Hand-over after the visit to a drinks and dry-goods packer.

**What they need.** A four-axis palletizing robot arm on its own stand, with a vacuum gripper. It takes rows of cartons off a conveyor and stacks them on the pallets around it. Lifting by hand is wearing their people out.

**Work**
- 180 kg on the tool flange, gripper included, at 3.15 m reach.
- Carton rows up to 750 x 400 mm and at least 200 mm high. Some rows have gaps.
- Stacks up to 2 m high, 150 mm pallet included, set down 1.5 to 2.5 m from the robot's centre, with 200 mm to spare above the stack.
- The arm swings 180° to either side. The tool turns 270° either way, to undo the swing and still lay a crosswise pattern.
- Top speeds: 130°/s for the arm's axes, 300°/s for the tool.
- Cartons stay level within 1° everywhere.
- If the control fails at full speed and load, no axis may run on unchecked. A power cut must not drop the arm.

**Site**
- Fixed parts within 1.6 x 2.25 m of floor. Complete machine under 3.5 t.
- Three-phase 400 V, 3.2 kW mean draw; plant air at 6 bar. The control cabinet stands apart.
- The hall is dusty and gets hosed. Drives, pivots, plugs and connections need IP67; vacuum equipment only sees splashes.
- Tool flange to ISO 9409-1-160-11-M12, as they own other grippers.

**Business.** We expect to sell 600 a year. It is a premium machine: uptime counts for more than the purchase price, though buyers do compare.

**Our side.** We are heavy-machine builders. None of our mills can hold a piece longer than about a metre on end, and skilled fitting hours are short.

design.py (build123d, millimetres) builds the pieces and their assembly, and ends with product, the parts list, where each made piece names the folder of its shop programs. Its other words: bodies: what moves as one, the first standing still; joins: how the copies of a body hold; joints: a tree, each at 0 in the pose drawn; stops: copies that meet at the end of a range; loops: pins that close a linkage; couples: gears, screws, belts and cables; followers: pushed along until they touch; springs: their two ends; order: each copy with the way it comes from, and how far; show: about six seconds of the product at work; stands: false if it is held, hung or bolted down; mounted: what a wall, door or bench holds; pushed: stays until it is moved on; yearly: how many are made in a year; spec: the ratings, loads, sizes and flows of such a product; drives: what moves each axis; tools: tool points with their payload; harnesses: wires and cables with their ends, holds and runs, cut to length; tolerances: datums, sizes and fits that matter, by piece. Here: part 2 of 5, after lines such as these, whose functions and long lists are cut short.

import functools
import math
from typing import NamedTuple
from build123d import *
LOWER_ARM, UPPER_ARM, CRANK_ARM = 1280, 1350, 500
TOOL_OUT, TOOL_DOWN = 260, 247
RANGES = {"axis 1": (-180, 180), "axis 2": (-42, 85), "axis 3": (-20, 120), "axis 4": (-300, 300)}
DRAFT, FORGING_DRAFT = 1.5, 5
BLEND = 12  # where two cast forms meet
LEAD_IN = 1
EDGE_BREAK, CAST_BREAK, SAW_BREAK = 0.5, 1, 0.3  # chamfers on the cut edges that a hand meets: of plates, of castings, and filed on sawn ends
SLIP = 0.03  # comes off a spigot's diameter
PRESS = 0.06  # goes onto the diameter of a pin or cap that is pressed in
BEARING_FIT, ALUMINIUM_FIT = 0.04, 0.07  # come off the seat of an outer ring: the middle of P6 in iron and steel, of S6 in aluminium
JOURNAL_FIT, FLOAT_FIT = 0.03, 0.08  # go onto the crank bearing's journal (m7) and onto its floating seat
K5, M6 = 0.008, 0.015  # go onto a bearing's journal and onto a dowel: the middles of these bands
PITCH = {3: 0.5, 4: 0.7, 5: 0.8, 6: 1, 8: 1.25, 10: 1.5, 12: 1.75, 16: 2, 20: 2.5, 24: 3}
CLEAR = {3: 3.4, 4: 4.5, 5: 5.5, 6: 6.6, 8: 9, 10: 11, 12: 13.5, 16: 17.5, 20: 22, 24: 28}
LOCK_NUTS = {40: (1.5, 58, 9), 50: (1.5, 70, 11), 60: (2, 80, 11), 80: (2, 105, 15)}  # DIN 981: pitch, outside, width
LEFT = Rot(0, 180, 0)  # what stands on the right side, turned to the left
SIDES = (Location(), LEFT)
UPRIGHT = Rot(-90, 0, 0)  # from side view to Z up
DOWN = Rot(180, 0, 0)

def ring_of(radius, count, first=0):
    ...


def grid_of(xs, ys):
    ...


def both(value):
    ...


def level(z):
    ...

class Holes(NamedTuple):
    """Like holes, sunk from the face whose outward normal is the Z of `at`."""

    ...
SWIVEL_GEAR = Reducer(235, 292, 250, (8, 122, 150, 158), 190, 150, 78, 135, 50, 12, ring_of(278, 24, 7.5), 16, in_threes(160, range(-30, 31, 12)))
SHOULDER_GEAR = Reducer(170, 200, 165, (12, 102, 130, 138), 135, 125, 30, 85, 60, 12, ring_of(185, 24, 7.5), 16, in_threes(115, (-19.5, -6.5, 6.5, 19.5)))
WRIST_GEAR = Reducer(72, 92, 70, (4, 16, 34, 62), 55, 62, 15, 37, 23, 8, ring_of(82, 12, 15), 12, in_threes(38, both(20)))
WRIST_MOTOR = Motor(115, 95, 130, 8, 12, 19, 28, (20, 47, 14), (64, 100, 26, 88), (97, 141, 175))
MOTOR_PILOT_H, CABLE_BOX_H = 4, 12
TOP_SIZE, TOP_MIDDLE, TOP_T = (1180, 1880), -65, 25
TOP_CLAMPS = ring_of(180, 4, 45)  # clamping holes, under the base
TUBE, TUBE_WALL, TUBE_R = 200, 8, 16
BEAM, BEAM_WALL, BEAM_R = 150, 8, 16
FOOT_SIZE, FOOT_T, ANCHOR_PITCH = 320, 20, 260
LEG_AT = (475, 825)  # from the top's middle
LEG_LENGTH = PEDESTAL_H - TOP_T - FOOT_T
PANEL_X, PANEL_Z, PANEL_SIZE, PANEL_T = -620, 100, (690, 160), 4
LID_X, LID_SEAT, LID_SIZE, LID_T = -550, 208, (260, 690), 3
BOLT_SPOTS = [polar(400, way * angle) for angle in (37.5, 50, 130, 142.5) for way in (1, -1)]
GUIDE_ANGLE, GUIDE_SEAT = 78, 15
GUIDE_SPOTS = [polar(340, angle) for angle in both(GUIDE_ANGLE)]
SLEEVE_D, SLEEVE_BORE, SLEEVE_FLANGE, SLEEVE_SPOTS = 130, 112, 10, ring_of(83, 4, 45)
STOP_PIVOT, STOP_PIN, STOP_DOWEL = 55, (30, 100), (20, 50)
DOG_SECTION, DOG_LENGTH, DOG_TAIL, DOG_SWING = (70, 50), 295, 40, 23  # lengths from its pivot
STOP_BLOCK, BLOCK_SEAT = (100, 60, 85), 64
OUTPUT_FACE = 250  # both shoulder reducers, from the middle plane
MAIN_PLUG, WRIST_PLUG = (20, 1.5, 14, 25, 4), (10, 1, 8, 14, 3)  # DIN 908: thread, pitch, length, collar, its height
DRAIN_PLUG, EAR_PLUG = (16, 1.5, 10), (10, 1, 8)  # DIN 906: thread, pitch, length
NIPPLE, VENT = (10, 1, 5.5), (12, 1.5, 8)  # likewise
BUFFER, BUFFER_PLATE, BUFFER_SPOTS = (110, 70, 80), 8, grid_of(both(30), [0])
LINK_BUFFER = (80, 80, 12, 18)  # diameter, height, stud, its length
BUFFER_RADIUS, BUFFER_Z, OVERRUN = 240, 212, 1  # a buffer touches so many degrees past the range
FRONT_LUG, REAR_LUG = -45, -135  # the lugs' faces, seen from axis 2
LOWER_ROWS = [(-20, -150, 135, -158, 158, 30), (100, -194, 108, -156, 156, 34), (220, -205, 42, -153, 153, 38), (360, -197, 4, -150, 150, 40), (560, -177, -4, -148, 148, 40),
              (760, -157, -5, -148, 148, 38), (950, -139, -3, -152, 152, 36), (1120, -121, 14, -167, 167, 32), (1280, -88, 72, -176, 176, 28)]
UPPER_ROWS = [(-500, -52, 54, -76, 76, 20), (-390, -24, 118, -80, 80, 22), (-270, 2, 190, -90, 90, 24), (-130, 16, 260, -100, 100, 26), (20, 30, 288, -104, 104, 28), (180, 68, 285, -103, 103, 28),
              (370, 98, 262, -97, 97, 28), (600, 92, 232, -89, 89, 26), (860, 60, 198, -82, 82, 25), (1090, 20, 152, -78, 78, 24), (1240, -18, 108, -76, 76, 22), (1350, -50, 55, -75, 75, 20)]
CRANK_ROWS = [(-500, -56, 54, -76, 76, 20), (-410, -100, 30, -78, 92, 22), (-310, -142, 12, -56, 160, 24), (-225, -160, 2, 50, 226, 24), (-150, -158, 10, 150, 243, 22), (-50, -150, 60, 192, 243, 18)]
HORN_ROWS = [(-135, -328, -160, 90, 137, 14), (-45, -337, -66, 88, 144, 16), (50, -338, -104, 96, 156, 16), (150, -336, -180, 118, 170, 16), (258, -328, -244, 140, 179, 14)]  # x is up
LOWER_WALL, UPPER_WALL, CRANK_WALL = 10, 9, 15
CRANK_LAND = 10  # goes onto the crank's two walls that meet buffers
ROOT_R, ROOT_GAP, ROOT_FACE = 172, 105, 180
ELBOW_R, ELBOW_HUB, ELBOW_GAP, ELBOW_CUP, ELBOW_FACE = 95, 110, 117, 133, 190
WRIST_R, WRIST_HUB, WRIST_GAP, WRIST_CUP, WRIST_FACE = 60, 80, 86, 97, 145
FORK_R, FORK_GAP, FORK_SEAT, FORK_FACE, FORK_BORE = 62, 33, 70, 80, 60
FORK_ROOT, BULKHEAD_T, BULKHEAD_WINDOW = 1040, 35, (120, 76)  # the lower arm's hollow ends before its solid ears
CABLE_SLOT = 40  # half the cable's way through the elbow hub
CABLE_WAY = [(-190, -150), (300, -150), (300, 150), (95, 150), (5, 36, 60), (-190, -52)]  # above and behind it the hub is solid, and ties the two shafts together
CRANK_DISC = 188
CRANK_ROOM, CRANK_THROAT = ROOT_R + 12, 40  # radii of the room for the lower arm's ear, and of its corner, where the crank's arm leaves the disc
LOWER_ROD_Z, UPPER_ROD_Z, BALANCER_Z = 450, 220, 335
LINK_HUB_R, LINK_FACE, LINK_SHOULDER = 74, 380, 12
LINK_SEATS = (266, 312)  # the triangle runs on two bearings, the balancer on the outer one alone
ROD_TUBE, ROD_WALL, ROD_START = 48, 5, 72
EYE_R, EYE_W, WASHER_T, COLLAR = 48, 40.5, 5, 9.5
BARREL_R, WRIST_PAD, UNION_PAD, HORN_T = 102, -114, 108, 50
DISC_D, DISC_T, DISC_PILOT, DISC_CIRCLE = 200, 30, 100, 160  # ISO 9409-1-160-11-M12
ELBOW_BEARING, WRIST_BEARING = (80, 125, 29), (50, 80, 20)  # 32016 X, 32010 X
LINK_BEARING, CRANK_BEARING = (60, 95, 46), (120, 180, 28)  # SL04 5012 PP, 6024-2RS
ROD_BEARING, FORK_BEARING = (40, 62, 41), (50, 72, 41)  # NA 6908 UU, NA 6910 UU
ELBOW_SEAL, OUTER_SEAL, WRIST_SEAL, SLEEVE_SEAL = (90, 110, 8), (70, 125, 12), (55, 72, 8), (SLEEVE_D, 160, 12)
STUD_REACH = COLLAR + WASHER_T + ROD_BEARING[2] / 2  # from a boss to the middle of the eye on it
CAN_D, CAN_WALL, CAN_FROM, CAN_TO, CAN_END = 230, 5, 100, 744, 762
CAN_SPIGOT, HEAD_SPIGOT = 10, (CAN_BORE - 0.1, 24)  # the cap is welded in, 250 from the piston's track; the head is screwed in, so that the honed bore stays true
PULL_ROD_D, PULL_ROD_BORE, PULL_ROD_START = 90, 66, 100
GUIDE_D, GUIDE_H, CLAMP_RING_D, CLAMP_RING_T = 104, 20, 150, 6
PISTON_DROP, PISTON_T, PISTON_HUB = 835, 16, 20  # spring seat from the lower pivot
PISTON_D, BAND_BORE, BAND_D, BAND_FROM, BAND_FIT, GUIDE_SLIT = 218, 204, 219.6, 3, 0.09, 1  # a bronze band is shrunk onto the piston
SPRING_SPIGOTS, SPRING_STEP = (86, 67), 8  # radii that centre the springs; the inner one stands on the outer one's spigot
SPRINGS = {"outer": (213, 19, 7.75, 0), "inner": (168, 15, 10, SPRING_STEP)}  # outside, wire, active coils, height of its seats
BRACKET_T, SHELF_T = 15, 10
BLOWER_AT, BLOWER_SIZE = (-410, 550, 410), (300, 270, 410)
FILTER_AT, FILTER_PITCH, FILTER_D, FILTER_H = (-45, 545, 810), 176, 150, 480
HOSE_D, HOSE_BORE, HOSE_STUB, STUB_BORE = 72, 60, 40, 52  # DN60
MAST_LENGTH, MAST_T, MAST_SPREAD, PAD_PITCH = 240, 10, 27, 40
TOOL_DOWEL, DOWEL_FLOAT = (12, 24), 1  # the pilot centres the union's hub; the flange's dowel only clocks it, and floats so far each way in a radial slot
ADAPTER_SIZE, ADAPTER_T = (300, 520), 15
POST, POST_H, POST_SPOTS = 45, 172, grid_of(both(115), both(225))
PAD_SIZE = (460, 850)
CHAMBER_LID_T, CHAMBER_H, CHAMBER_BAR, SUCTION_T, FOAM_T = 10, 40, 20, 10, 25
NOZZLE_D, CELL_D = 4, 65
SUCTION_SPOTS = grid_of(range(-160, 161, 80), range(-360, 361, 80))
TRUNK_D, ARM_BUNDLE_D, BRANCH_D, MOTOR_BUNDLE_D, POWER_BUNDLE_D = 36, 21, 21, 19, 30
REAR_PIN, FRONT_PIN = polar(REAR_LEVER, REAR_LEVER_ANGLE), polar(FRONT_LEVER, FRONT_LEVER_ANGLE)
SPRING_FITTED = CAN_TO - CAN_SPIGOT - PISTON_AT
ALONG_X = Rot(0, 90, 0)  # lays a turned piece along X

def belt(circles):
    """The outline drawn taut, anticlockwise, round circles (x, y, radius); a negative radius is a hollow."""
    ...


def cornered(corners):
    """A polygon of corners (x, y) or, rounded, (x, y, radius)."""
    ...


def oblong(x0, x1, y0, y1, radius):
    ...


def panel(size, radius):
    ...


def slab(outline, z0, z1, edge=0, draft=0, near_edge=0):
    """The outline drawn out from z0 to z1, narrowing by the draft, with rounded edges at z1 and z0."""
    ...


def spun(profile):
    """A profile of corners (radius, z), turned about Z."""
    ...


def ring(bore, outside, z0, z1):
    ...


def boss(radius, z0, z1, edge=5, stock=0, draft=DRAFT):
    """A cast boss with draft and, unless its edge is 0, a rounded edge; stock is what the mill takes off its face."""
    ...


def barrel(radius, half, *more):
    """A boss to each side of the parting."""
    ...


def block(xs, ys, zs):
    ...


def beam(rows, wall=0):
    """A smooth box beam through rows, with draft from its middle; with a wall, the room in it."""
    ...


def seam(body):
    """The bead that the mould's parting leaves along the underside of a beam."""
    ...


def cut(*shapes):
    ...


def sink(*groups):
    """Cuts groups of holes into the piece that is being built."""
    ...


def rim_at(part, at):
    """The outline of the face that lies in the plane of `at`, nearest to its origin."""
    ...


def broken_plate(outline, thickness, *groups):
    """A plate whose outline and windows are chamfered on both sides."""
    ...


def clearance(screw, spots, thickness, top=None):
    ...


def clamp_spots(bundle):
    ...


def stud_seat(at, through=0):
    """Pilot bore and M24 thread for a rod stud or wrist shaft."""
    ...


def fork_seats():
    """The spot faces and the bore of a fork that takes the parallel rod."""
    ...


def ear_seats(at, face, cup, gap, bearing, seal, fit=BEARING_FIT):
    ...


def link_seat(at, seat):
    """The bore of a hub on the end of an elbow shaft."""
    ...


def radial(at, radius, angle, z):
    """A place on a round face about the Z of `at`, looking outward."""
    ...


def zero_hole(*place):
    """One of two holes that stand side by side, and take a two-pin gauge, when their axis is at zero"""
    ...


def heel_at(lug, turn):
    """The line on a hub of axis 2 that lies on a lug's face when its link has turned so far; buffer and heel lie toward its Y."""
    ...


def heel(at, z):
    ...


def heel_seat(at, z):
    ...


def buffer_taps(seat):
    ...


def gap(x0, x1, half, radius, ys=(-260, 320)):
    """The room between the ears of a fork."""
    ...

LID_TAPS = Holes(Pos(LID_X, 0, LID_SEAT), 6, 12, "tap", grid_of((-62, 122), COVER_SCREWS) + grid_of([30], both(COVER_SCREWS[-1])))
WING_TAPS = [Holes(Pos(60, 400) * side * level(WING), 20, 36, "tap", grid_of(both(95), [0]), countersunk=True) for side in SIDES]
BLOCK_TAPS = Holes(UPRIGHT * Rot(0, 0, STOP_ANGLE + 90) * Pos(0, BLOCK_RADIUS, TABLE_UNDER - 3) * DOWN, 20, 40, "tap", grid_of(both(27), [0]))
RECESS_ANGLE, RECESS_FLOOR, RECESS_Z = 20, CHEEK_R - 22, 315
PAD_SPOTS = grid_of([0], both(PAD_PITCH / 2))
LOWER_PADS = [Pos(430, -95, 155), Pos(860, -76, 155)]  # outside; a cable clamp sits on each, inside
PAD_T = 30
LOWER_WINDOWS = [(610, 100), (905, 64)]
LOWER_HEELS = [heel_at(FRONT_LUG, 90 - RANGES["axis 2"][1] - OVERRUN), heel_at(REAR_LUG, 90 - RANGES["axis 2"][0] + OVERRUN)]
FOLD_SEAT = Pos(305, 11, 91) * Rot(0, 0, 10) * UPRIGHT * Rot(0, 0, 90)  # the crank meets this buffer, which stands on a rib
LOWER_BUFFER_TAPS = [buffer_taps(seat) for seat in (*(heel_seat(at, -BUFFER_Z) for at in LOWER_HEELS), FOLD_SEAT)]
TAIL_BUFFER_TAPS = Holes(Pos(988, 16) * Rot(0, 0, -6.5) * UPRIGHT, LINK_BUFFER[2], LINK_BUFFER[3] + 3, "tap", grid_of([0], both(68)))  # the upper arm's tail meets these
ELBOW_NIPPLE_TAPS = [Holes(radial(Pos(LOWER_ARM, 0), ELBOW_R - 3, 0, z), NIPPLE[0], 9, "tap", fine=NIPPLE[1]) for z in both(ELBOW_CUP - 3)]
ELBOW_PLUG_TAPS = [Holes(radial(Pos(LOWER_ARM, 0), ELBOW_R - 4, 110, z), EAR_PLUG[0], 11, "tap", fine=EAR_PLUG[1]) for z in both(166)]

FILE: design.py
LOWER_ARM_HOLES = [
    *LOWER_BUFFER_TAPS, TAIL_BUFFER_TAPS, zero_hole(Location(), ROOT_R - 6, RECESS_ANGLE - 90, -228),
    *ELBOW_NIPPLE_TAPS, *(Holes(tap.at, 4, 40) for tap in ELBOW_NIPPLE_TAPS), *ELBOW_PLUG_TAPS, *(Holes(tap.at, 6, 32) for tap in ELBOW_PLUG_TAPS),
    Holes(LEFT * level(OUTPUT_FACE + 5), 2 * SHOULDER_GEAR.carrier, 5, "bore"),
    Holes(LEFT * level(OUTPUT_FACE), 16, 30, "tap", SHOULDER_GEAR.carrier_spots),
    Holes(level(ROOT_FACE), CRANK_BEARING[1] + FLOAT_FIT, CRANK_BEARING[2] + 4, "bore"),  # this ring floats: the reducers locate arm and crank
    *ear_seats(Pos(LOWER_ARM, 0), ELBOW_FACE, ELBOW_CUP, ELBOW_GAP, ELBOW_BEARING, ELBOW_SEAL),
    *(Holes(at, CLEAR[6], PAD_T, spots=PAD_SPOTS, through=True) for pad in LOWER_PADS for at in (pad, pad * level(-2 * pad.position.Z) * LEFT))]


def pad_boss():
    return slab(belt([(*spot, 15) for spot in PAD_SPOTS]), -PAD_T, 0, 3, DRAFT)


def lower_arm_blank(stock=0):
    with BuildPart() as arm:
        body = beam(LOWER_ROWS)
        add(body)
        add(boss(ROOT_R, 0, ROOT_FACE, 18, stock) + boss(ROOT_R, 0, -OUTPUT_FACE - 5, 10, stock))
        add(Pos(LOWER_ARM, 0) * barrel(ELBOW_R, ELBOW_FACE, 12, stock))
        fillet(arm.edges(Select.NEW), BLEND)
        add(seam(body))
        add([heel(at, -BUFFER_Z) for at in LOWER_HEELS])
        rib = Pos(FOLD_SEAT.position.X, LOWER_PADS[0].position.Y) * (block(both(10), both(150), (30, 200)) - level(12) * ALONG_X * ring(0, 150, *both(20)) + block((-62, 45), (80, 170), (18, 200)))
        cut((beam(LOWER_ROWS, LOWER_WALL) & gap(0, FORK_ROOT - BULKHEAD_T, 146, 70) & block((165, LOWER_ARM), both(300), both(300))) - rib)
        cut(gap(-400, 215, ROOT_GAP, 95), gap(FORK_ROOT, 1500, ELBOW_GAP, 50), Plane.YZ.offset(FORK_ROOT) * Pos(-68, 0) * slab(panel(BULKHEAD_WINDOW[::-1], 30), -BULKHEAD_T - 10, 10))
        cut(boss(152, 0, 46 - OUTPUT_FACE, 15), boss(152, 0, ROOT_FACE - 40, 12), ring(0, 176, -280, 0), ring(0, CRANK_BEARING[1] - 14, 0, 200))
        cut(*(Pos(x, 0) * UPRIGHT * ring(0, d, -40, 40) for x, d in LOWER_WINDOWS))
        add([holes.at * pad_boss() for holes in LOWER_ARM_HOLES[-4:]])
        add(FOLD_SEAT * slab(panel([s + 2 for s in BUFFER], 8), -28, 1))
        cut(FOLD_SEAT * Pos(-20, 0) * slab(panel((BUFFER[0] + 50, BUFFER[1] + 12), 10), 30, 0, 4))
        add([seat * boss(LINK_BUFFER[0] / 2 + 4, -40, 0, 2) for seat in TAIL_BUFFER_TAPS.places()])
    return arm.part


def make_lower_arm():
    with BuildPart() as arm:
        add(lower_arm_blank())
        sink(*LOWER_ARM_HOLES)
    return arm.part


# ---- Crank
JOURNAL_D, CRANK_JOURNAL = CRANK_BEARING[0] + JOURNAL_FIT, (ROOT_FACE - CRANK_BEARING[2] - 4, ROOT_FACE - 2)
CRANK_HEEL = heel_at(FRONT_LUG, -RANGES["axis 3"][1] - OVERRUN)
CRANK_BUFFER_TAPS = buffer_taps(heel_seat(CRANK_HEEL, BUFFER_Z))
CRANK_HOLES = [
    Holes(level(OUTPUT_FACE + 5), 2 * SHOULDER_GEAR.carrier, 5, "bore"),
    Holes(level(OUTPUT_FACE), 16, 30, "tap", SHOULDER_GEAR.carrier_spots),
    Holes(level(OUTPUT_FACE - 35), 8, 28, spots=ring_of(76, 4, 45), through=True),  # clamping holes, through which a worn bearing is pushed off
    zero_hole(Location(), ROOT_R + 1, RECESS_ANGLE, 226), CRANK_BUFFER_TAPS, *fork_seats()]


def crank_blank(stock=0):
    journal, (end, shoulder) = JOURNAL_D / 2, CRANK_JOURNAL
    with BuildPart() as crank:
        body = beam(CRANK_ROWS)
        add(body)
        room = ring(0, 2 * CRANK_ROOM, -100, CRANK_DISC)
        hollow = beam([(x, y0 + CRANK_LAND, y1 - CRANK_LAND, *rest) for x, y0, y1, *rest in CRANK_ROWS], CRANK_WALL)
        cut(room, hollow & block((-385, -214), both(300), both(300)))
        add(boss(ROOT_R + 2, CRANK_DISC, OUTPUT_FACE + 5, 10, stock))
        fillet(crank.edges(Select.NEW), BLEND)
        add((body & room) - room.fillet(CRANK_THROAT, rim_at(room, level(CRANK_DISC)).edges()))
        add(Pos(-CRANK_ARM, 0) * barrel(FORK_R, FORK_FACE, 10))
        add(heel(CRANK_HEEL, BUFFER_Z) - room)
        cut(slab(cornered([(-168, -38), (-168, 30), (-240, 30)]), 40, 160))  # clears the lower arm while the buffers give
        seat = [(journal + stock, end), (journal + stock, shoulder - stock), (journal + 8, shoulder - stock)] if stock else [(journal - LEAD_IN, end), (journal, end + LEAD_IN), (journal, shoulder), (journal + 8, shoulder)]
        add(spun([(0, end), *seat, (journal + 8, CRANK_DISC), (0, CRANK_DISC)]))
        cut(Pos(-302, 0) * Rot(0, 0, -10) * gap(-400, 0, FORK_GAP, 15), ring(0, 80, 100, 300), boss(92, 300, OUTPUT_FACE - 35, 8))
    return crank.part


def make_crank():
    with BuildPart() as crank:
        add(crank_blank())
        sink(*CRANK_HOLES)
    return crank.part


# ---- Parallel rod
PARALLEL_HALF, PARALLEL_WEB = 28, 8
PARALLEL_ENDS = [(0, 0), (LOWER_ARM, 0)]
PARALLEL_ROD_HOLES = [
    *(Holes(turn * level(PARALLEL_HALF), 86, PARALLEL_HALF - EYE_W / 2, "pocket", PARALLEL_ENDS) for turn in (Location(), DOWN)),
    Holes(level(EYE_W / 2), FORK_BEARING[1] - BEARING_FIT, EYE_W, "bore", PARALLEL_ENDS, True),
    Holes(level(PARALLEL_WEB), 8, 2 * PARALLEL_WEB, spots=grid_of((140, LOWER_ARM / 2, LOWER_ARM - 140), [0]), through=True)]  # clamping holes


def parallel_rod_blank(stock=0):
    waists = [(150, -336, -300), (LOWER_ARM / 2, 1953, 2000), (LOWER_ARM - 150, -336, -300)]
    outline = belt([(0, 0, 55), *waists, (LOWER_ARM, 0, 55), *((x, -y, r) for x, y, r in waists[::-1])])
    flute = belt([(130, 0, 21), (LOWER_ARM / 2, 1969, 2000), (LOWER_ARM - 130, 0, 21), (LOWER_ARM / 2, -1969, 2000)])
    with BuildPart() as rod:
        add(slab(outline, 0, PARALLEL_HALF, 6, 2 * DRAFT))
        cut(slab(flute, PARALLEL_HALF + 1, PARALLEL_WEB, 6, 8))
        cut([Pos(end) * boss(FORK_BEARING[1] / 2 - 3, PARALLEL_HALF + 1, -6, 1) for end in PARALLEL_ENDS])
        mirror(about=Plane.XY)
    return rod.part


def make_parallel_rod():
    with BuildPart() as rod:
        add(parallel_rod_blank())
        sink(*PARALLEL_ROD_HOLES)
    return rod.part


# ---- Upper arm
UPPER_PADS = [Pos(340, 180, 104), Pos(1125, 77, 84) * Rot(0, 0, -10)]
MAST_PADS = [Pos(-385, 48, -88) * Rot(0, 0, 72) * LEFT, Pos(340, 180, -104) * LEFT]
UPPER_WINDOW = [(465, 176, 30), (620, 160, 30)]
CABLE_WINDOW, GUARD_T = (1150, 1282, -48, 48, 35), 6  # the cables leave here, through a rubber guard
GUARD_AT = Pos(1216, 115) * Rot(0, 0, -19) * UPRIGHT
# The hanging load twists the arm to and fro in every swing, so the edges of its long windows are thickened on the inside
BEAD_W, BEAD_FLANK, BEAD_ROUND = 12, 30, 4  # round each side window: width of the crest, angle of the flank
BEAD_Z, BEAD_H = 68, 24  # the crest, from the middle plane; how far the flank runs toward the wall
NOSE_ROOF = [(1285, 73), (1040, 160)]  # the underside of the roof round the cable window
UPPER_ARM_HOLES = [
    *(holes for side in SIDES for holes in (Holes(side * level(ELBOW_HUB), 70, 35, "bore"), Holes(side * level(ELBOW_HUB - 35), 30, ELBOW_HUB - 35 - CABLE_SLOT, "tap", through=True, fine=2))),
    *(holes for side in SIDES for holes in stud_seat(Pos(UPPER_ARM, 0) * side * level(WRIST_HUB))),
    *fork_seats(),
    *(Holes(pad, CLEAR[6], PAD_T, spots=PAD_SPOTS, through=True) for pad in UPPER_PADS),
    *(Holes(pad, 8, PAD_T, "tap", PAD_SPOTS, True, countersunk=True) for pad in (MAST_PADS[1], UPPER_PADS[1] * level(-2 * UPPER_PADS[1].position.Z) * LEFT)),
    Holes(MAST_PADS[0], 8, 22, "tap", PAD_SPOTS)]


def upper_arm_room():
    """The hollow of the upper arm. The tail's floor is thick, as it meets buffers."""
    outline = [(-285, 400), (-285, 34, 12), (-60, 42), (-60, -400), (NOSE_ROOF[0][0], -400), *NOSE_ROOF, (NOSE_ROOF[1][0], 400)]
    foot = BEAD_W + BEAD_H * math.tan(math.radians(BEAD_FLANK))
    bead = belt([(x, y, radius + foot) for x, y, radius in UPPER_WINDOW])
    with BuildPart() as room:
        add(beam(UPPER_ROWS, UPPER_WALL) & slab(cornered(outline), *both(300)))
        cut([slab(bead, way * (BEAD_Z + BEAD_H), way * BEAD_Z, BEAD_ROUND, BEAD_FLANK) for way in (1, -1)])
        fillet(room.edges(Select.NEW), BEAD_ROUND)
    return room.part


def upper_arm_blank(stock=0):
    gusset = belt([(0, 0, ELBOW_R - 8), (300, -95, -205), (310, 145, 24), (-215, 60, 24), (-205, -115, -140)])
    with BuildPart() as arm:
        add(beam(UPPER_ROWS))
        add(slab(gusset, 0, 88, 14, DRAFT) + slab(gusset, 0, -88, 14, DRAFT))
        fillet(arm.edges(Select.NEW), BLEND)
        cut(upper_arm_room())
        add(barrel(ELBOW_R, ELBOW_HUB, 10, stock))
        add(Pos(-CRANK_ARM, 0) * barrel(FORK_R, FORK_FACE, 10))
        add(Pos(UPPER_ARM, 0) * barrel(WRIST_R, WRIST_HUB, 8, stock))
        cut(slab(cornered([(-600, -100), (-250, -100), (-250, 50, 20), (-400, 70), (-400, 160), (-600, 160)]), *both(FORK_GAP)))
        cut(slab(oblong(UPPER_ARM - 100, UPPER_ARM + 36, -12, 36, 20), *both(13)))
        cut(slab(cornered(CABLE_WAY), *both(ELBOW_HUB)) & gap(-300, 240, CABLE_SLOT, CABLE_SLOT - 2))
        cut(slab(belt(UPPER_WINDOW), *both(130)), Pos(175, 205) * ring(0, 48, *both(130)))
        cut(UPRIGHT * slab(oblong(*CABLE_WINDOW), 70, 200))
        add([holes.at * pad_boss() for holes in UPPER_ARM_HOLES[-5:]])
    return arm.part


def make_upper_arm():
    with BuildPart() as arm:
        add(upper_arm_blank())
        sink(*UPPER_ARM_HOLES)
    return arm.part


# ---- Triangle
TRIANGLE_Z, TRIANGLE_WEB = (322, 368), 13
RIB_T, RIB_ROUND = 14, 4  # the rods pull beside the web, so ribs on its inside tie the three bosses together
RIB_HIGH, RIB_LOW = 270, 326  # levels of their crests
RIB_CRESTS = [(0, 0, RIB_HIGH), (*FRONT_PIN, RIB_HIGH), (*REAR_PIN, RIB_LOW)]
TRIANGLE_CORNERS = [(0, 0, LINK_HUB_R - 6), (520, -255, -500), (*FRONT_PIN, 42), (*REAR_PIN, 42), (-370, -440, -500)]
TRIANGLE_SEATS = [Pos(*REAR_PIN, LOWER_ROD_Z - STUD_REACH), Pos(*FRONT_PIN, UPPER_ROD_Z + STUD_REACH) * LEFT]
TRIANGLE_HOLES = [
    *link_seat(Location(), LINK_SEATS[0]), *stud_seat(TRIANGLE_SEATS[0]), *stud_seat(TRIANGLE_SEATS[1]),
    Holes(level(TRIANGLE_Z[1]), 8, TRIANGLE_WEB, spots=[(-200, 130), (0, 120), (140, 180)], through=True)]  # clamping holes


def triangle_rib(start, end):
    """A rib with draft, whose rounded crest runs from start to end."""
    run, root = Vector(end) - Vector(start), TRIANGLE_Z[1] - TRIANGLE_WEB / 2
    height = 2 * (root - min(start[2], end[2]))
    foot = RIB_T / 2 + height * math.tan(math.radians(DRAFT))
    with BuildPart() as rib:
        with BuildSketch(Plane(start, Vector(0, 0, 1).cross(run), run)):
            add(cornered([(-RIB_T / 2, 0, RIB_ROUND), (RIB_T / 2, 0, RIB_ROUND), (foot, height), (-foot, height)]))
        extrude(amount=run.length)
        split(bisect_by=Plane.XY.offset(root), keep=Keep.BOTTOM)
    return rib.part


def triangle_blank(stock=0):
    inner, outer = TRIANGLE_Z
    with BuildPart() as triangle:
        add(slab(belt(TRIANGLE_CORNERS), inner, outer, 12, DRAFT))
        cut(slab(belt([(x, y, r - 16) for x, y, r in TRIANGLE_CORNERS]), inner - 1, outer - TRIANGLE_WEB, 6, 2 * DRAFT))  # ribbed on the inside
        cut(*(slab(belt([(*a, 9), (*b, 9)]), outer + 1, outer - 5, draft=25) for a, b in (((-320, 196), (-170, 212)), ((70, 237), (200, 251)))))
        for spot, radius, low, high in (((0, 0), LINK_HUB_R, LINK_SEATS[0] - LINK_SHOULDER, LINK_FACE), (REAR_PIN, 48, inner - 8, TRIANGLE_SEATS[0].position.Z), (FRONT_PIN, 48, TRIANGLE_SEATS[1].position.Z, outer + 8)):
            add(Pos(spot) * (boss(radius, inner, high, 6, stock * (spot != FRONT_PIN)) + boss(radius, inner, low, 6, stock * (spot == FRONT_PIN))))
        add([triangle_rib(start, end) for start, end in zip(RIB_CRESTS, RIB_CRESTS[1:] + RIB_CRESTS[:1])])
        fillet(triangle.edges(Select.NEW), RIB_ROUND)
        cut(Pos(FRONT_PIN) * boss(26, outer + 10, outer - 42, 6), Pos(REAR_PIN) * boss(26, inner - 10, inner + 21, 6))
        cut(ring(0, 76, inner - 80, outer + 40))
    return triangle.part


def make_triangle():
    with BuildPart() as triangle:
        add(triangle_blank())
        sink(*TRIANGLE_HOLES)
    return triangle.part


# ---- Tilt housing
AXIS_4_AT = Pos(TOOL_OUT, 0) * UPRIGHT
WRIST_SEAT = DISC_T - TOOL_DOWN + WRIST_GEAR.levels[2]
HORN_SEAT = Pos(*FRONT_PIN, UPPER_ROD_Z - STUD_REACH)
WRIST_CASE_TAPS = Holes(AXIS_4_AT * level(WRIST_SEAT) * DOWN, 8, 20, "tap", WRIST_GEAR.case_spots)
UNION_TAPS = Holes(Pos(TOOL_OUT + UNION_PAD, -140) * ALONG_X, 8, 16, "tap", grid_of(both(14), [0]))
WRIST_CLAMP_TAPS = Holes(Pos(205, -62, -115) * UPRIGHT, 6, 15, "tap", clamp_spots(ARM_BUNDLE_D))
WRIST_PLUG_ANGLES = both(40)
WRIST_PLUG_TAPS = [Holes(radial(AXIS_4_AT, BARREL_R + 4, angle, WRIST_PAD - 32), WRIST_PLUG[0], 10, "tap", fine=WRIST_PLUG[1]) for angle in WRIST_PLUG_ANGLES]  # grease in and air out; it is drained through the turning disc
WRIST_PLUG_WAYS = [Holes(plug.at, 6, 42, through=True) for plug in WRIST_PLUG_TAPS]
EAR_PLUG_TAPS = [Holes(radial(Location(), WRIST_R + 1, 90, z), EAR_PLUG[0], 10, "tap", fine=EAR_PLUG[1]) for z in both(124)]  # the wrist bearings are greased here; old grease leaves under the seals' lips, which point outward
WRIST_ZERO, ZERO_LUG = -90, (WRIST_GEAR.flange + 3, BARREL_R + 5, 72, 29)  # a lug reaches down to the turning disc: its radii, width and height
PLUG_BOSS_R = 11  # the bosses are spot-faced right across, for the plugs' seals
MOTOR_RIM = (90, 4)  # inner radius, height over the motor's seat
TILT_HOUSING_HOLES = [
    *ear_seats(Location(), WRIST_FACE, WRIST_CUP, WRIST_GAP, WRIST_BEARING, WRIST_SEAL, ALUMINIUM_FIT), *stud_seat(HORN_SEAT, HORN_T),
    Holes(WRIST_CASE_TAPS.at, 2 * WRIST_GEAR.pilot, 30, "bore"),
    Holes(AXIS_4_AT * level(WRIST_PAD), WRIST_MOTOR.pilot, MOTOR_PILOT_H + 1, "bore"),
    Holes(AXIS_4_AT * level(WRIST_PAD), 8, 15, "tap", WRIST_MOTOR.spots),
    *(Holes(side * level(WRIST_FACE - 4), 8, WRIST_FACE - 4 - WRIST_GAP, spots=[(way * 52, -72), (way * 112, -125)], through=True, countersunk=True) for side, way in zip(SIDES, (1, -1))),  # clamping holes
    Holes(UPRIGHT * level(WRIST_PAD - 8), 8, 50, spots=grid_of([150], both(55)), through=True),  # clamping holes
    *WRIST_PLUG_TAPS, *WRIST_PLUG_WAYS, *EAR_PLUG_TAPS, *(Holes(plug.at, 6, 24) for plug in EAR_PLUG_TAPS),
    zero_hole(AXIS_4_AT, ZERO_LUG[1], WRIST_ZERO, WRIST_SEAT - ZERO_LUG[3] + 12),
    WRIST_CASE_TAPS, UNION_TAPS, WRIST_CLAMP_TAPS]


def tilt_housing_blank(stock=0):
    ear = [(0, 0, WRIST_R - 2), (170, -122, 52), (290, -130, 44), (152, 25, -90)]
    with BuildPart() as housing:
        add([slab(belt(ear), way * WRIST_GAP, way * (WRIST_FACE - 4), 16, DRAFT, 4) for way in (1, -1)])
        add(Rot(0, 0, 90) * beam(HORN_ROWS))
        cut(level(159) * Rot(3.5, 0, 0) * slab(belt([(160, -20, 26), (285, -45, 26), (280, 165, 22)]), 16, -10, 6, 25))  # it runs out toward the foot
        add(slab(oblong(135, TOOL_OUT + 30, -170, WRIST_PAD - 8, 8), *both(WRIST_GAP + 10)))
        add([side * boss(WRIST_R + 2, WRIST_GAP, WRIST_FACE, 6, stock) for side in SIDES])
        add(HORN_SEAT * (boss(50, -HORN_T / 2, 0, 6, stock) + boss(50, -HORN_T / 2, -HORN_T, 6)))
        seat, (rim, rise) = [(0, WRIST_SEAT - stock), (WRIST_GEAR.flange, WRIST_SEAT - stock), (WRIST_GEAR.flange + 1, WRIST_SEAT + 2)], MOTOR_RIM
        add(AXIS_4_AT * spun([*seat, (BARREL_R, WRIST_SEAT + 2), (BARREL_R, WRIST_PAD + rise, 6), (rim + 2, WRIST_PAD + rise, 3), (rim, WRIST_PAD - 4, 3), (0, WRIST_PAD - 4)]))
        inner, outer, width, height = ZERO_LUG
        add(AXIS_4_AT * Rot(0, 0, WRIST_ZERO) * (spun([(inner, WRIST_SEAT - height), (outer, WRIST_SEAT - height, 3), (outer, WRIST_SEAT + 30), (inner, WRIST_SEAT + 30)]) & block((0, 200), both(width / 2), (-300, 0))))
        add(AXIS_4_AT * slab(panel([WRIST_MOTOR.side + 5] * 2, 16), WRIST_PAD - 8, WRIST_PAD + stock))
        add([UNION_TAPS.at * slab(panel((56, 30), 8), -20, 0, 3), *(plug.at * boss(PLUG_BOSS_R, -10, stock, 0) for plug in WRIST_PLUG_TAPS)])
        add(WRIST_CLAMP_TAPS.at * slab(panel((32, 56), 8), -40, 0, 3))
        cut(AXIS_4_AT * boss(WRIST_GEAR.pilot - 3, WRIST_SEAT - 10, WRIST_PAD - 24, 3), AXIS_4_AT * ring(0, 44, WRIST_SEAT, 0))
        cut([side * ring(0, WRIST_SEAL[1] - 8, WRIST_GAP - 5, WRIST_FACE + 10) for side in SIDES])
    return housing.part


def make_tilt_housing():
    with BuildPart() as housing:
        add(tilt_housing_blank())
        for pad in (AXIS_4_AT * level(WRIST_PAD), *(plug.at for plug in WRIST_PLUG_TAPS)):
            chamfer(rim_at(housing.part, pad).edges(), CAST_BREAK)
        sink(*TILT_HOUSING_HOLES)
    return housing.part


# ---- Levelling rods and balancer
ROD_EYE_HOLES = [Holes(level(EYE_W / 2), ROD_BEARING[1] - BEARING_FIT, EYE_W, "bore", through=True)]
EYE_NECK = ROD_TUBE - 2 * ROD_WALL - 1  # the eyes are bored after welding, which sets a rod's length and keeps them parallel
HEAD_HUB = (LINK_SEATS[1] - LINK_SHOULDER - BALANCER_Z, LINK_FACE - BALANCER_Z)
# With the lower arm upright, two jack screws in place of the vents bear on the piston and hold the springs while the balancer is fitted or taken off
JACK_TAPS = Holes(Pos(72, 0) * Rot(0, -90, 0), VENT[0], 28, "tap", grid_of([0], both(84)), True, VENT[1])
HEAD_SCREW_ANGLES = [22.5 + 45 * k for k in range(8)]
HEAD_TAPS = [Holes(radial(ALONG_X, HEAD_SPIGOT[0] / 2, angle, CAN_FROM + HEAD_SPIGOT[1] / 2), 8, 16, "tap", through=True) for angle in HEAD_SCREW_ANGLES]
BALANCER_HEAD_HOLES = [*link_seat(level(-BALANCER_Z), LINK_SEATS[1]), JACK_TAPS, *HEAD_TAPS]


def rod_eye_blank(stock=0):
    with BuildPart() as eye:
        add(barrel(EYE_R, EYE_W / 2, 4, stock, FORGING_DRAFT))
        neck = spun([(0, 35), (20, 35), (20, EYE_R + 2, 10), (ROD_TUBE / 2 + 2, ROD_START - 13, 6), (ROD_TUBE / 2 + 2, ROD_START - 7, 2), (EYE_NECK / 2, ROD_START + 0.3), (EYE_NECK / 2, 2 * ROD_START), (0, 2 * ROD_START)])
        add(ALONG_X * neck & barrel(ROD_START + 22, EYE_R, 4, 0, FORGING_DRAFT))
    return eye.part


def make_rod_eye():
    with BuildPart() as eye:
        add(rod_eye_blank())
        sink(*ROD_EYE_HOLES)
    return eye.part


def balancer_head_blank(stock=0):
    radius, end = HEAD_SPIGOT[0] / 2, CAN_FROM + HEAD_SPIGOT[1]
    spigot = [(radius + stock, end)] if stock else [(radius, CAN_FROM), (radius, end - LEAD_IN), (radius - LEAD_IN, end)]
    with BuildPart() as head:
        add(boss(LINK_HUB_R - 4, 0, HEAD_HUB[1], 6, stock) + boss(LINK_HUB_R - 4, 0, HEAD_HUB[0], 6))
        add(ALONG_X * spun([(0, 52), (32, 52), (48, 72, 20), (CAN_D / 2, 84, 12), (CAN_D / 2, CAN_FROM + stock), *spigot, (radius - 14, end), (radius - 17, CAN_FROM), (60, CAN_FROM - 6), (0, CAN_FROM - 6)]))
        add([place * boss(12, -14, 0, 1) for place in JACK_TAPS.places()])
        cut(ring(0, 76, *both(80)))
    return head.part


def make_balancer_head():
    with BuildPart() as head:
        add(balancer_head_blank())
        sink(*BALANCER_HEAD_HOLES)
    return head.part

# ---- Turned pieces: profiles of corners (radius, z)
def thread_end(d, start, end, relief):
    """A relief, a thread from start and a chamfered end, going toward end."""
    way, pitch = math.copysign(1, end - start), LOCK_NUTS[d][0] if d in LOCK_NUTS else PITCH.get(d, 2)
    root = d / 2 - 0.75 * pitch
    return [(root, start - way * relief), (root, start), (d / 2, start), (d / 2, end - way * LEAD_IN), (d / 2 - LEAD_IN, end)]


ELBOW_NUT = ELBOW_CUP + ELBOW_BEARING[2]
LINK_NUT = LINK_SEATS[1] + LINK_BEARING[2]
WRIST_NUT = WRIST_CUP + WRIST_BEARING[2]
STUD_NUT = COLLAR + 2 * WASHER_T + ROD_BEARING[2]
FORK_NUT = -FORK_SEAT - 0.3
FORK_CLAMP = FORK_BEARING[2] / 2 + WASHER_T
PISTON_NUT = PISTON_DROP + PISTON_T
STUD_THREAD, ELBOW_THREAD = (-18, -43), (72, 41)
SLEEVE_GROOVE = (20, 24)
SLEEVE_PILOT, SLEEVE_TRACK = SWIVEL_GEAR.bore - 0.05, (235, 265)  # the seal runs on the track
LINK_CAP_R, WRIST_CAP_R = (LINK_BEARING[1] - BEARING_FIT + PRESS) / 2, (WRIST_BEARING[1] - ALUMINIUM_FIT + PRESS) / 2  # a step under each cap's rim takes a puller
CAP_SEAT, BAND_SEAT = CAN_TO - CAN_SPIGOT, (BAND_BORE + BAND_FIT) / 2
SPRING_SEATS = [(SPRING_SPIGOTS[1] - 2, -PISTON_HUB), (SPRING_SPIGOTS[1], 2 - PISTON_HUB), (SPRING_SPIGOTS[1], -SPRING_STEP), (SPRING_SPIGOTS[0] - 1, -SPRING_STEP), (SPRING_SPIGOTS[0], 1 - SPRING_STEP), (SPRING_SPIGOTS[0], 0)]
ELBOW_JOURNAL, LINK_JOURNAL, WRIST_JOURNAL, FORK_JOURNAL, ROD_JOURNAL = ((size[0] + K5) / 2 for size in (ELBOW_BEARING, LINK_BEARING, WRIST_BEARING, FORK_BEARING, ROD_BEARING))  # radii
ELBOW_PILOT, STUD_PILOT, FORK_HEAD = (70 - SLIP) / 2, (ROD_BEARING[0] - SLIP) / 2, (FORK_BORE + PRESS) / 2
SLEEVE_IN, SLEEVE_OUT, SPACER_IN = FORK_BEARING[0] / 2 + SLIP, FORK_BORE / 2 - SLIP, LINK_BEARING[0] / 2 + 0.05  # of the fork sleeve and the link spacer
STUD_TAIL = [(0, STUD_THREAD[1]), *thread_end(24, *STUD_THREAD, 6)[::-1], (19, -12), (STUD_PILOT, -11), (STUD_PILOT, 0)]
PROFILES = {
    "Rod stud": [*STUD_TAIL, (30, 0), (30, COLLAR), (ROD_JOURNAL, COLLAR), (ROD_JOURNAL, STUD_NUT - 3), *thread_end(40, STUD_NUT, STUD_NUT + 11, 3), (0, STUD_NUT + 11)],
    "Wrist shaft": [*((r, z + WRIST_HUB) for r, z in STUD_TAIL), (27.5, WRIST_HUB), (27.5, WRIST_CUP - 2), (26.5, WRIST_CUP - 1), (WRIST_JOURNAL, WRIST_CUP - 1), (WRIST_JOURNAL, WRIST_NUT - 3), *thread_end(50, WRIST_NUT, WRIST_NUT + 13, 3), (0, WRIST_NUT + 13)],
    "Elbow shaft": [(0, ELBOW_THREAD[1]), *thread_end(30, *ELBOW_THREAD, 4)[::-1], (34, 76), (ELBOW_PILOT, 77), (ELBOW_PILOT, ELBOW_HUB), (45, ELBOW_HUB), (45, ELBOW_CUP - 2), (44, ELBOW_CUP - 1), (ELBOW_JOURNAL, ELBOW_CUP - 1), (ELBOW_JOURNAL, ELBOW_NUT - 4),
                    *thread_end(80, ELBOW_NUT, ELBOW_NUT + 16, 4), (35, ELBOW_NUT + 16), (35, LINK_SEATS[0] - 2), (34, LINK_SEATS[0]), (LINK_JOURNAL, LINK_SEATS[0]), (LINK_JOURNAL, LINK_NUT - 4), *thread_end(60, LINK_NUT, LINK_NUT + 13, 4), (0, LINK_NUT + 13)],
    "Fork pin": [(0, FORK_NUT - 13), *thread_end(50, FORK_NUT, FORK_NUT - 13, 3)[::-1], (FORK_JOURNAL, FORK_NUT + 3), (FORK_JOURNAL, FORK_CLAMP), (29, FORK_CLAMP), (FORK_HEAD, FORK_CLAMP + 1), (FORK_HEAD, FORK_SEAT),
                 (40, FORK_SEAT), (40, FORK_FACE - 1), (39, FORK_FACE), (0, FORK_FACE)],
    "Fork sleeve": [(SLEEVE_IN, FORK_NUT), (SLEEVE_OUT, FORK_NUT), (SLEEVE_OUT, -FORK_CLAMP - 0.5), (SLEEVE_OUT - 0.5, -FORK_CLAMP), (SLEEVE_IN + 0.5, -FORK_CLAMP), (SLEEVE_IN, -FORK_CLAMP - 0.5)],
    "Link spacer": [(SPACER_IN, LINK_SEATS[0] + 0.5), (SPACER_IN + 0.5, LINK_SEATS[0]), (35, LINK_SEATS[0]), (35, LINK_SEATS[1]), (SPACER_IN + 0.5, LINK_SEATS[1]), (SPACER_IN, LINK_SEATS[1] - 0.5)],
    "Link cap": [(0, 375), (42, 375), (42, LINK_NUT + 0.1), (47, LINK_NUT + 0.1), (LINK_CAP_R, LINK_NUT + 1), (LINK_CAP_R, LINK_FACE), (54, LINK_FACE), (54, 382), (58, 382), (58, 384), (57, 385), (0, 385)],
    "Wrist cap": [(0, 135), (39.5, 135), (WRIST_CAP_R, 136), (WRIST_CAP_R, WRIST_FACE), (48, WRIST_FACE), (48, 147), (52, 147), (52, 152), (50, 154), (0, 154)],
    "Cable sleeve": [(SLEEVE_BORE / 2, 4), (SLEEVE_BORE / 2 + 4, 0), (89.5, 0), (89.5, SLEEVE_FLANGE), (SLEEVE_PILOT, SLEEVE_FLANGE), (SLEEVE_PILOT, SLEEVE_GROOVE[0]), (75.7, SLEEVE_GROOVE[0]), (75.7, SLEEVE_GROOVE[1]),
                     (SLEEVE_PILOT, SLEEVE_GROOVE[1]), (SLEEVE_PILOT, 30), (SLEEVE_PILOT - 1, 32), (SLEEVE_D / 2, 32), (SLEEVE_D / 2, SLEEVE_TRACK[1]), (SLEEVE_D / 2 - 1, 268), (SLEEVE_BORE / 2 + 4, 268), (SLEEVE_BORE / 2, 264)],
    "Turning disc": [(0, 8), (DISC_PILOT / 2, 8), (DISC_PILOT / 2, 1), (DISC_PILOT / 2 + 1, 0), (DISC_D / 2 - 1, 0), (DISC_D / 2, 1), (DISC_D / 2, DISC_T + 2), (DISC_D / 2 - 1, DISC_T + 3),
                     (WRIST_GEAR.carrier + 0.5, DISC_T + 3), (WRIST_GEAR.carrier, DISC_T + 2.5), (WRIST_GEAR.carrier, DISC_T), (0, DISC_T)],
    "Balancer cap": [(46, CAP_SEAT - PISTON_HUB), *((r, CAP_SEAT + z) for r, z in SPRING_SEATS), (108.9, CAP_SEAT), (109.9, CAP_SEAT + 1), (109.9, CAN_TO), (CAN_D / 2, CAN_TO), (CAN_D / 2, CAN_END - 5), (CAN_D / 2 - 5, CAN_END),
                     (GUIDE_D / 2 + 1, CAN_END), (GUIDE_D / 2, CAN_END - 1), (GUIDE_D / 2, CAN_END - GUIDE_H - 0.2), (46, CAN_END - GUIDE_H - 0.2)],
    "Guide ring": [(45.15, 1), (46.15, 0), (GUIDE_D / 2 - 0.6, 0), (GUIDE_D / 2 - 0.1, 0.5), (GUIDE_D / 2 - 0.1, GUIDE_H), (45.15, GUIDE_H)],
    "Piston": [(40.05, -PISTON_HUB), *SPRING_SEATS, (PISTON_D / 2 - 1, 0), (PISTON_D / 2, 1), (PISTON_D / 2, BAND_FROM), (BAND_SEAT, BAND_FROM), (BAND_SEAT, PISTON_T - 1), (BAND_SEAT - 1, PISTON_T), (40.05, PISTON_T)],
    "Guide band": [(BAND_BORE / 2, BAND_FROM + 1), (BAND_BORE / 2 + 1, BAND_FROM), (BAND_D / 2 - 1, BAND_FROM), (BAND_D / 2, BAND_FROM + 1), (BAND_D / 2, PISTON_T - 1), (BAND_D / 2 - 1, PISTON_T), (BAND_BORE / 2, PISTON_T)],
    "Rod plug": [(19, ROD_START), (33, ROD_START), (PULL_ROD_D / 2, ROD_START + 12), (PULL_ROD_D / 2, PULL_ROD_START - 5), (PULL_ROD_D / 2 - 5, PULL_ROD_START), (PULL_ROD_BORE / 2 - 0.3, PULL_ROD_START),
                 (PULL_ROD_BORE / 2 - 0.3, PULL_ROD_START + 9), (PULL_ROD_BORE / 2 - 1.3, PULL_ROD_START + 10), (19, PULL_ROD_START + 10)],
    "Pull rod": [(PULL_ROD_BORE / 2, PULL_ROD_START), (PULL_ROD_D / 2 - 5, PULL_ROD_START), (PULL_ROD_D / 2, PULL_ROD_START + 5), (PULL_ROD_D / 2, PISTON_DROP - PISTON_HUB - 2), (44, PISTON_DROP - PISTON_HUB), (40, PISTON_DROP - PISTON_HUB),
                 (40, PISTON_NUT - 4), *thread_end(80, PISTON_NUT, PISTON_NUT + 16, 4), (PULL_ROD_BORE / 2, PISTON_NUT + 16)]}
THREADS = {
    "Rod stud": [(24, 3, *STUD_THREAD), (40, 1.5, STUD_NUT, STUD_NUT + 11)],
    "Wrist shaft": [(24, 3, *(WRIST_HUB + z for z in STUD_THREAD)), (50, 1.5, WRIST_NUT, WRIST_NUT + 13)],
    "Elbow shaft": [(30, 2, *ELBOW_THREAD), (80, 2, ELBOW_NUT, ELBOW_NUT + 16), (60, 2, LINK_NUT, LINK_NUT + 13)],
    "Fork pin": [(50, 1.5, FORK_NUT, FORK_NUT - 13)],
    "Pull rod": [(80, 2, PISTON_NUT, PISTON_NUT + 16)]}
FITS = {  # radius: the band of its diameter as drawn. Journals are k5, pilots slide, and h9 are the tracks of seals
    "Elbow shaft": {ELBOW_JOURNAL: "js5", LINK_JOURNAL: "js5", ELBOW_PILOT: "js6", ELBOW_SEAL[0] / 2: "h9", OUTER_SEAL[0] / 2: "h9"},
    "Wrist shaft": {WRIST_JOURNAL: "js5", STUD_PILOT: "js6", WRIST_SEAL[0] / 2: "h9"},
    "Rod stud": {ROD_JOURNAL: "js5", STUD_PILOT: "js6"},
    "Fork pin": {FORK_JOURNAL: "js5", FORK_HEAD: "js6"},
    "Fork sleeve": {SLEEVE_IN: "H8", SLEEVE_OUT: "h8"},
    "Link spacer": {SPACER_IN: "H9"},
    "Link cap": {LINK_CAP_R: "js7"},
    "Wrist cap": {WRIST_CAP_R: "js7"},
    "Cable sleeve": {SLEEVE_PILOT: "h9", SLEEVE_D / 2: "h9"},
    "Turning disc": {DISC_PILOT / 2: "H7", DISC_D / 2: "h8", WRIST_GEAR.carrier: "H8"},  # the first two are the flange standard's
    "Balancer cap": {GUIDE_D / 2: "H8"},
    "Piston": {BAND_SEAT: "js6"},
    "Guide band": {BAND_BORE / 2: "JS6", BAND_D / 2: "h8"},
    "Pull rod": {PULL_ROD_D / 2: "h8"}}
TOOL_SPOTS = ring_of(DISC_CIRCLE / 2, 12)
DISC_SEAT, DOWEL_SEAT = 21, 14
CLAMP_RING_TAPS = Holes(level(CAN_END), 6, 13, "tap", ring_of(65, 4))
ELBOW_SOCKET = (22, LINK_NUT - 12, LINK_NUT + 13)  # across flats, from, to. 1100 N m on it clamp the collar with 150 kN, which keeps it shut to 2.8 kN m; the balancer asks 2.0
TURNED_HOLES = {
    **{name: [Holes(level(PROFILES[name][-1][1]), d, d, spots=ring_of(radius, 4), countersunk=True)] for name, d, radius in (("Rod stud", 8, 11), ("Wrist shaft", 8, 11))},  # for a pin socket
    "Elbow shaft": [Holes(level(ELBOW_SOCKET[2]), ELBOW_SOCKET[0] + 0.5, 30)],
    "Cable sleeve": [Holes(DOWN, 6, SLEEVE_FLANGE, "tap", SLEEVE_SPOTS, True)],
    "Piston": [Holes(level(PISTON_T), 8, PISTON_T + PISTON_HUB, spots=ring_of(58, 8), through=True)],  # air passes here
    "Fork pin": [Holes(level(FORK_FACE), 16, 20, "tap")],  # for a puller
    "Balancer cap": [CLAMP_RING_TAPS],
    "Turning disc": [Holes(DOWN, 12, 20, "tap", TOOL_SPOTS[1:]), Holes(DOWN, TOOL_DOWEL[0], DOWEL_SEAT, "ream", TOOL_SPOTS[:1]), Holes(level(8) * DOWN, 20, DISC_SEAT - 8, "pocket", WRIST_GEAR.carrier_spots),
                     Holes(level(DISC_SEAT) * DOWN, CLEAR[12], DISC_T - DISC_SEAT, spots=WRIST_GEAR.carrier_spots, through=True),
                     Holes(level(DISC_T), 18, DISC_T - 8, through=True),  # the reducer's drain plug lies here
                     zero_hole(Location(), DISC_D / 2, WRIST_ZERO, DISC_T - 8),
                     Holes(level(DISC_T), 8, DISC_T - 8, "tap", ring_of(38, 3, 60), True)]}  # for jacking it off


def turned(name, *cuts):
    with BuildPart() as part:
        with BuildSketch(Plane.XZ):
            add(cornered(PROFILES[name]))
        revolve(axis=Axis.Z)
        sink(*TURNED_HOLES.get(name, []))
        if cuts:
            cut(*cuts)
    return part.part


def make_rod_stud():
    return turned("Rod stud")


def make_wrist_shaft():
    return turned("Wrist shaft")


def make_elbow_shaft():
    return turned("Elbow shaft", hexagon(*ELBOW_SOCKET))


def make_fork_pin():
    return turned("Fork pin")


def make_fork_sleeve():
    return turned("Fork sleeve")


def make_link_spacer():
    return turned("Link spacer")


def make_link_cap():
    return turned("Link cap")


def make_wrist_cap():
    return turned("Wrist cap")


def make_cable_sleeve():
    return turned("Cable sleeve")


def make_turning_disc():
    return turned("Turning disc")


def make_balancer_cap():
    return turned("Balancer cap")


def make_guide_ring():
    """Slit, so that a new one is sprung over the rod eye's neck."""
    return turned("Guide ring", block((0, GUIDE_D), both(GUIDE_SLIT / 2), (0, GUIDE_H)))


def make_piston():
    return turned("Piston")


def make_guide_band():
    return turned("Guide band")


def make_rod_plug():
    return turned("Rod plug")


def make_pull_rod():
    return turned("Pull rod")


def coil(outside, wire, _, step):
    """The room that the coils take, as fitted."""
    return ring(outside - 2 * wire, outside, 0, SPRING_FITTED - 2 * step)


def make_outer_spring():
    return coil(*SPRINGS["outer"])


def make_inner_spring():
    return coil(*SPRINGS["inner"])


# ---- Sawn pieces: section, length along Z, holes
def box_tube(side, wall, radius):
    return {"type": "box", "w": side, "h": side, "wall": wall, "r": radius}


def bar_holes(places):
    return [Holes(UPRIGHT * level(CHAMBER_H / 2), CLEAR[6], CHAMBER_H, spots=[(0, -z) for z in places], through=True)]


BAR_AT = [(size - CHAMBER_BAR) / 2 for size in PAD_SIZE]
LONG_BAR_SCREWS, SHORT_BAR_SCREWS = range(-400, 401, 100), (-110, 0, 110)
SHORT_BAR = PAD_SIZE[0] - 2 * CHAMBER_BAR
CHAMBER_SPOTS = grid_of(both(BAR_AT[0]), LONG_BAR_SCREWS) + grid_of(SHORT_BAR_SCREWS, both(BAR_AT[1]))
AIR_UNIT_TAPS = Holes(Rot(90, 0, 0) * Pos(0, 770, TUBE / 2), 6, TUBE_WALL, "tap", grid_of(both(62), [0]), True)
FLOOR_CLAMP_TAPS = [Holes(Pos(-BEAM / 2, 0, z) * Rot(0, -90, 0), 6, BEAM_WALL, "tap", clamp_spots(TRUNK_D), True) for z in (1000, 1240)]
BEAM_VENT = [Holes(Rot(90, 0, 0) * Pos(0, 100, BEAM / 2), 8, BEAM_WALL, through=True)]
CAN_NIPPLE_TAP = Holes(Rot(90, 0, 0) * Pos(0, 65, CAN_D / 2), NIPPLE[0], CAN_WALL, "tap", through=True, fine=NIPPLE[1])  # the piston spreads the grease
BLOCK_SEATS = Holes(level(STOP_BLOCK[2]), 33, STOP_BLOCK[2] - BLOCK_SEAT, "pocket", BLOCK_TAPS.spots)
SAWN = {
    "Pedestal leg": (box_tube(TUBE, TUBE_WALL, TUBE_R), LEG_LENGTH, [AIR_UNIT_TAPS]),
    "Long beam": (box_tube(BEAM, BEAM_WALL, BEAM_R), 2 * LEG_AT[1] - TUBE, FLOOR_CLAMP_TAPS),
    "End beam": (box_tube(BEAM, BEAM_WALL, BEAM_R), 2 * LEG_AT[0] - TUBE, BEAM_VENT),
    "Cross beam": (box_tube(BEAM, BEAM_WALL, BEAM_R), 2 * LEG_AT[0] - BEAM, BEAM_VENT),
    "Lower rod tube": ({"type": "tube", "d": ROD_TUBE, "wall": ROD_WALL}, LOWER_ARM - 2 * ROD_START, [Holes(Rot(90, 0, 0) * Pos(0, 40, ROD_TUBE / 2), 3, ROD_WALL, through=True)]),
    "Upper rod tube": ({"type": "tube", "d": ROD_TUBE, "wall": ROD_WALL}, UPPER_ARM - 2 * ROD_START, [Holes(Rot(90, 0, 0) * Pos(0, 40, ROD_TUBE / 2), 3, ROD_WALL, through=True)]),
    "Balancer tube": ({"type": "tube", "d": CAN_D, "wall": CAN_WALL}, CAN_TO - CAN_FROM, [
        CAN_NIPPLE_TAP, *(Holes(radial(Location(), CAN_D / 2, angle, HEAD_SPIGOT[1] / 2), CLEAR[8], CAN_WALL, through=True) for angle in HEAD_SCREW_ANGLES)]),
    "Gripper post": ({"type": "rect", "w": POST, "h": POST, "r": 3}, POST_H, [Holes(level(POST_H), 10, 24, "tap"), Holes(DOWN, 10, 24, "tap")]),
    "Long bar": ({"type": "rect", "w": CHAMBER_BAR, "h": CHAMBER_H}, PAD_SIZE[1], bar_holes([y + PAD_SIZE[1] / 2 for y in LONG_BAR_SCREWS])),
    "Short bar": ({"type": "rect", "w": CHAMBER_BAR, "h": CHAMBER_H}, SHORT_BAR, bar_holes([x + SHORT_BAR / 2 for x in SHORT_BAR_SCREWS])),
    "Stop block": ({"type": "rect", "w": STOP_BLOCK[0], "h": STOP_BLOCK[1], "r": 3}, STOP_BLOCK[2], [
        clearance(BLOCK_TAPS.d, BLOCK_TAPS.spots, STOP_BLOCK[2]), Holes(DOWN, STOP_DOWEL[0] + SLIP, STOP_DOWEL[1] / 2 + 1, "ream"), BLOCK_SEATS]),
    "Stop dog": ({"type": "rect", "w": DOG_SECTION[0], "h": DOG_SECTION[1]}, DOG_TAIL + DOG_LENGTH, [Holes(Rot(90, 0, 0) * Pos(0, DOG_TAIL, DOG_SECTION[1] / 2), STOP_PIN[0] + 0.5, DOG_SECTION[1], through=True)])}


def sawn(name, open_ends=False):
    section, length, holes = SAWN[name]
    with BuildPart() as part:
        with BuildSketch():
            for wall, mode in [(0, Mode.ADD)] + [(section["wall"], Mode.SUBTRACT)] if "wall" in section else [(0, Mode.ADD)]:
                if "d" in section:
                    Circle(section["d"] / 2 - wall, mode=mode)
                elif "r" in section:
                    RectangleRounded(section["w"] - 2 * wall, section["h"] - 2 * wall, section["r"] - wall, mode=mode)
                else:
                    Rectangle(section["w"], section["h"])
        extrude(amount=length)
        if open_ends:
            chamfer([edge for end in part.faces().filter_by(Plane.XY) for edge in end.outer_wire().edges()], SAW_BREAK)
        sink(*holes)
    return part.part


def make_pedestal_leg():
    return sawn("Pedestal leg")


def make_long_beam():
    return sawn("Long beam")


def make_end_beam():
    return sawn("End beam")


def make_cross_beam():
    return sawn("Cross beam", open_ends=True)


def make_lower_rod_tube():
    return sawn("Lower rod tube")


def make_upper_rod_tube():
    return sawn("Upper rod tube")


def make_balancer_tube():
    return sawn("Balancer tube")


def make_gripper_post():
    return sawn("Gripper post")


def make_long_bar():
    return sawn("Long bar", open_ends=True)


def make_short_bar():
    return sawn("Short bar")


def make_stop_block():
    return sawn("Stop block")


def make_stop_dog():
    return sawn("Stop dog")


# ---- Flat pieces; holes that are tapped or reamed are made after cutting
POWER_SOCKET_AT, POWER_SOCKET_SPOTS, POWER_CUTOUT = (0, -28), grid_of(both(65), both(16)), (112, 35)  # size 24B bulkhead housing
ROUND_SOCKETS = [(-150, 5), (150, 5), (-265, 5)]  # signal, customer, air
BUTTON_D, BUTTON_SPOTS = 22, [*grid_of((204, 244), (22, -22)), (282, 0)]  # brake release of axes 1 to 4, and the button that arms them
VENT_SPOT, BOND_SPOT = (-208, 38), (-95, 36)
BLOWER_SPOTS, FILTER_SPOTS = grid_of(both(110), both(100)), grid_of(both(170), both(45))
VALVE_SPOTS, SWITCH_AT = grid_of([0], both(72)), (60, -330)
SHELF_X, DECK_X, UNIT_Y = (-570, -250), (-240, 150), 700
GUSSETS = [(-345, BLOWER_AT[2]), (-275, BLOWER_AT[2]), (-160, FILTER_AT[2]), (15, FILTER_AT[2])]


def taps(d, spots, thickness, fine=0):
    return Holes(level(thickness), d, thickness, "tap", spots, True, fine)


def drain(d, thickness):
    return Holes(level(thickness), d, thickness, through=True)


def shifted(spots, by):
    return [(x + by[0], y + by[1]) for x, y in spots]


BRACKET_SPOTS, SHELF_SPOTS, DECK_SPOTS = shifted(WING_TAPS[0].spots, tuple(WING_TAPS[0].at.position)), shifted(BLOWER_SPOTS, BLOWER_AT), shifted(FILTER_SPOTS, FILTER_AT)
ANCHOR_SPOTS = grid_of(*[both(ANCHOR_PITCH / 2)] * 2)
FLAT_HOLES = {
    "Foot plate": [clearance(20, ANCHOR_SPOTS, FOOT_T)._replace(countersunk=True)],
    "Pedestal top": [taps(24, BOLT_SPOTS, TOP_T), Holes(level(TOP_T), 20, GUIDE_SEAT, "ream", GUIDE_SPOTS), clearance(8, TOP_CLAMPS, TOP_T)],
    "Connector plate": [taps(4, shifted(POWER_SOCKET_SPOTS, POWER_SOCKET_AT), PANEL_T), taps(20, ROUND_SOCKETS, PANEL_T, 1.5), taps(VENT[0], [VENT_SPOT], PANEL_T, VENT[1]), taps(6, [BOND_SPOT], PANEL_T)],
    "Vacuum bracket": [clearance(20, BRACKET_SPOTS, BRACKET_T)],
    "Hose mast": [taps(6, shifted(clamp_spots(HOSE_D), (0, MAST_LENGTH)), MAST_T)],
    "Tail bracket": [taps(6, shifted(clamp_spots(HOSE_D), (0, MAST_LENGTH)), MAST_T)._replace(at=Rot(0, 0, turn) * level(MAST_T)) for turn in both(MAST_SPREAD)],
    "Adapter plate": [Holes(level(ADAPTER_T), TOOL_DOWEL[0] + 2 * SLIP, ADAPTER_T, "ream", TOOL_SPOTS[:1], True)],
    "Chamber lid": [taps(8, VALVE_SPOTS, CHAMBER_LID_T), taps(10, [SWITCH_AT], CHAMBER_LID_T, 1), clearance(6, CHAMBER_SPOTS, CHAMBER_LID_T)],
    "Suction plate": [taps(6, CHAMBER_SPOTS, SUCTION_T), Holes(level(SUCTION_T), NOZZLE_D, SUCTION_T, spots=SUCTION_SPOTS, through=True)]}  # the nozzles throttle cells that no carton covers


def make_pedestal_top():  # not milled after welding: the base is shimmed on it
    return broken_plate(Pos(TOP_MIDDLE, 0) * panel(TOP_SIZE, 15), TOP_T, drain(30, TOP_T), *FLAT_HOLES["Pedestal top"])


def make_foot_plate():
    return broken_plate(panel([FOOT_SIZE] * 2, 15), FOOT_T, *FLAT_HOLES["Foot plate"])


def make_box_lid():
    return broken_plate(panel(LID_SIZE, 12), LID_T, clearance(6, LID_TAPS.spots, LID_T))
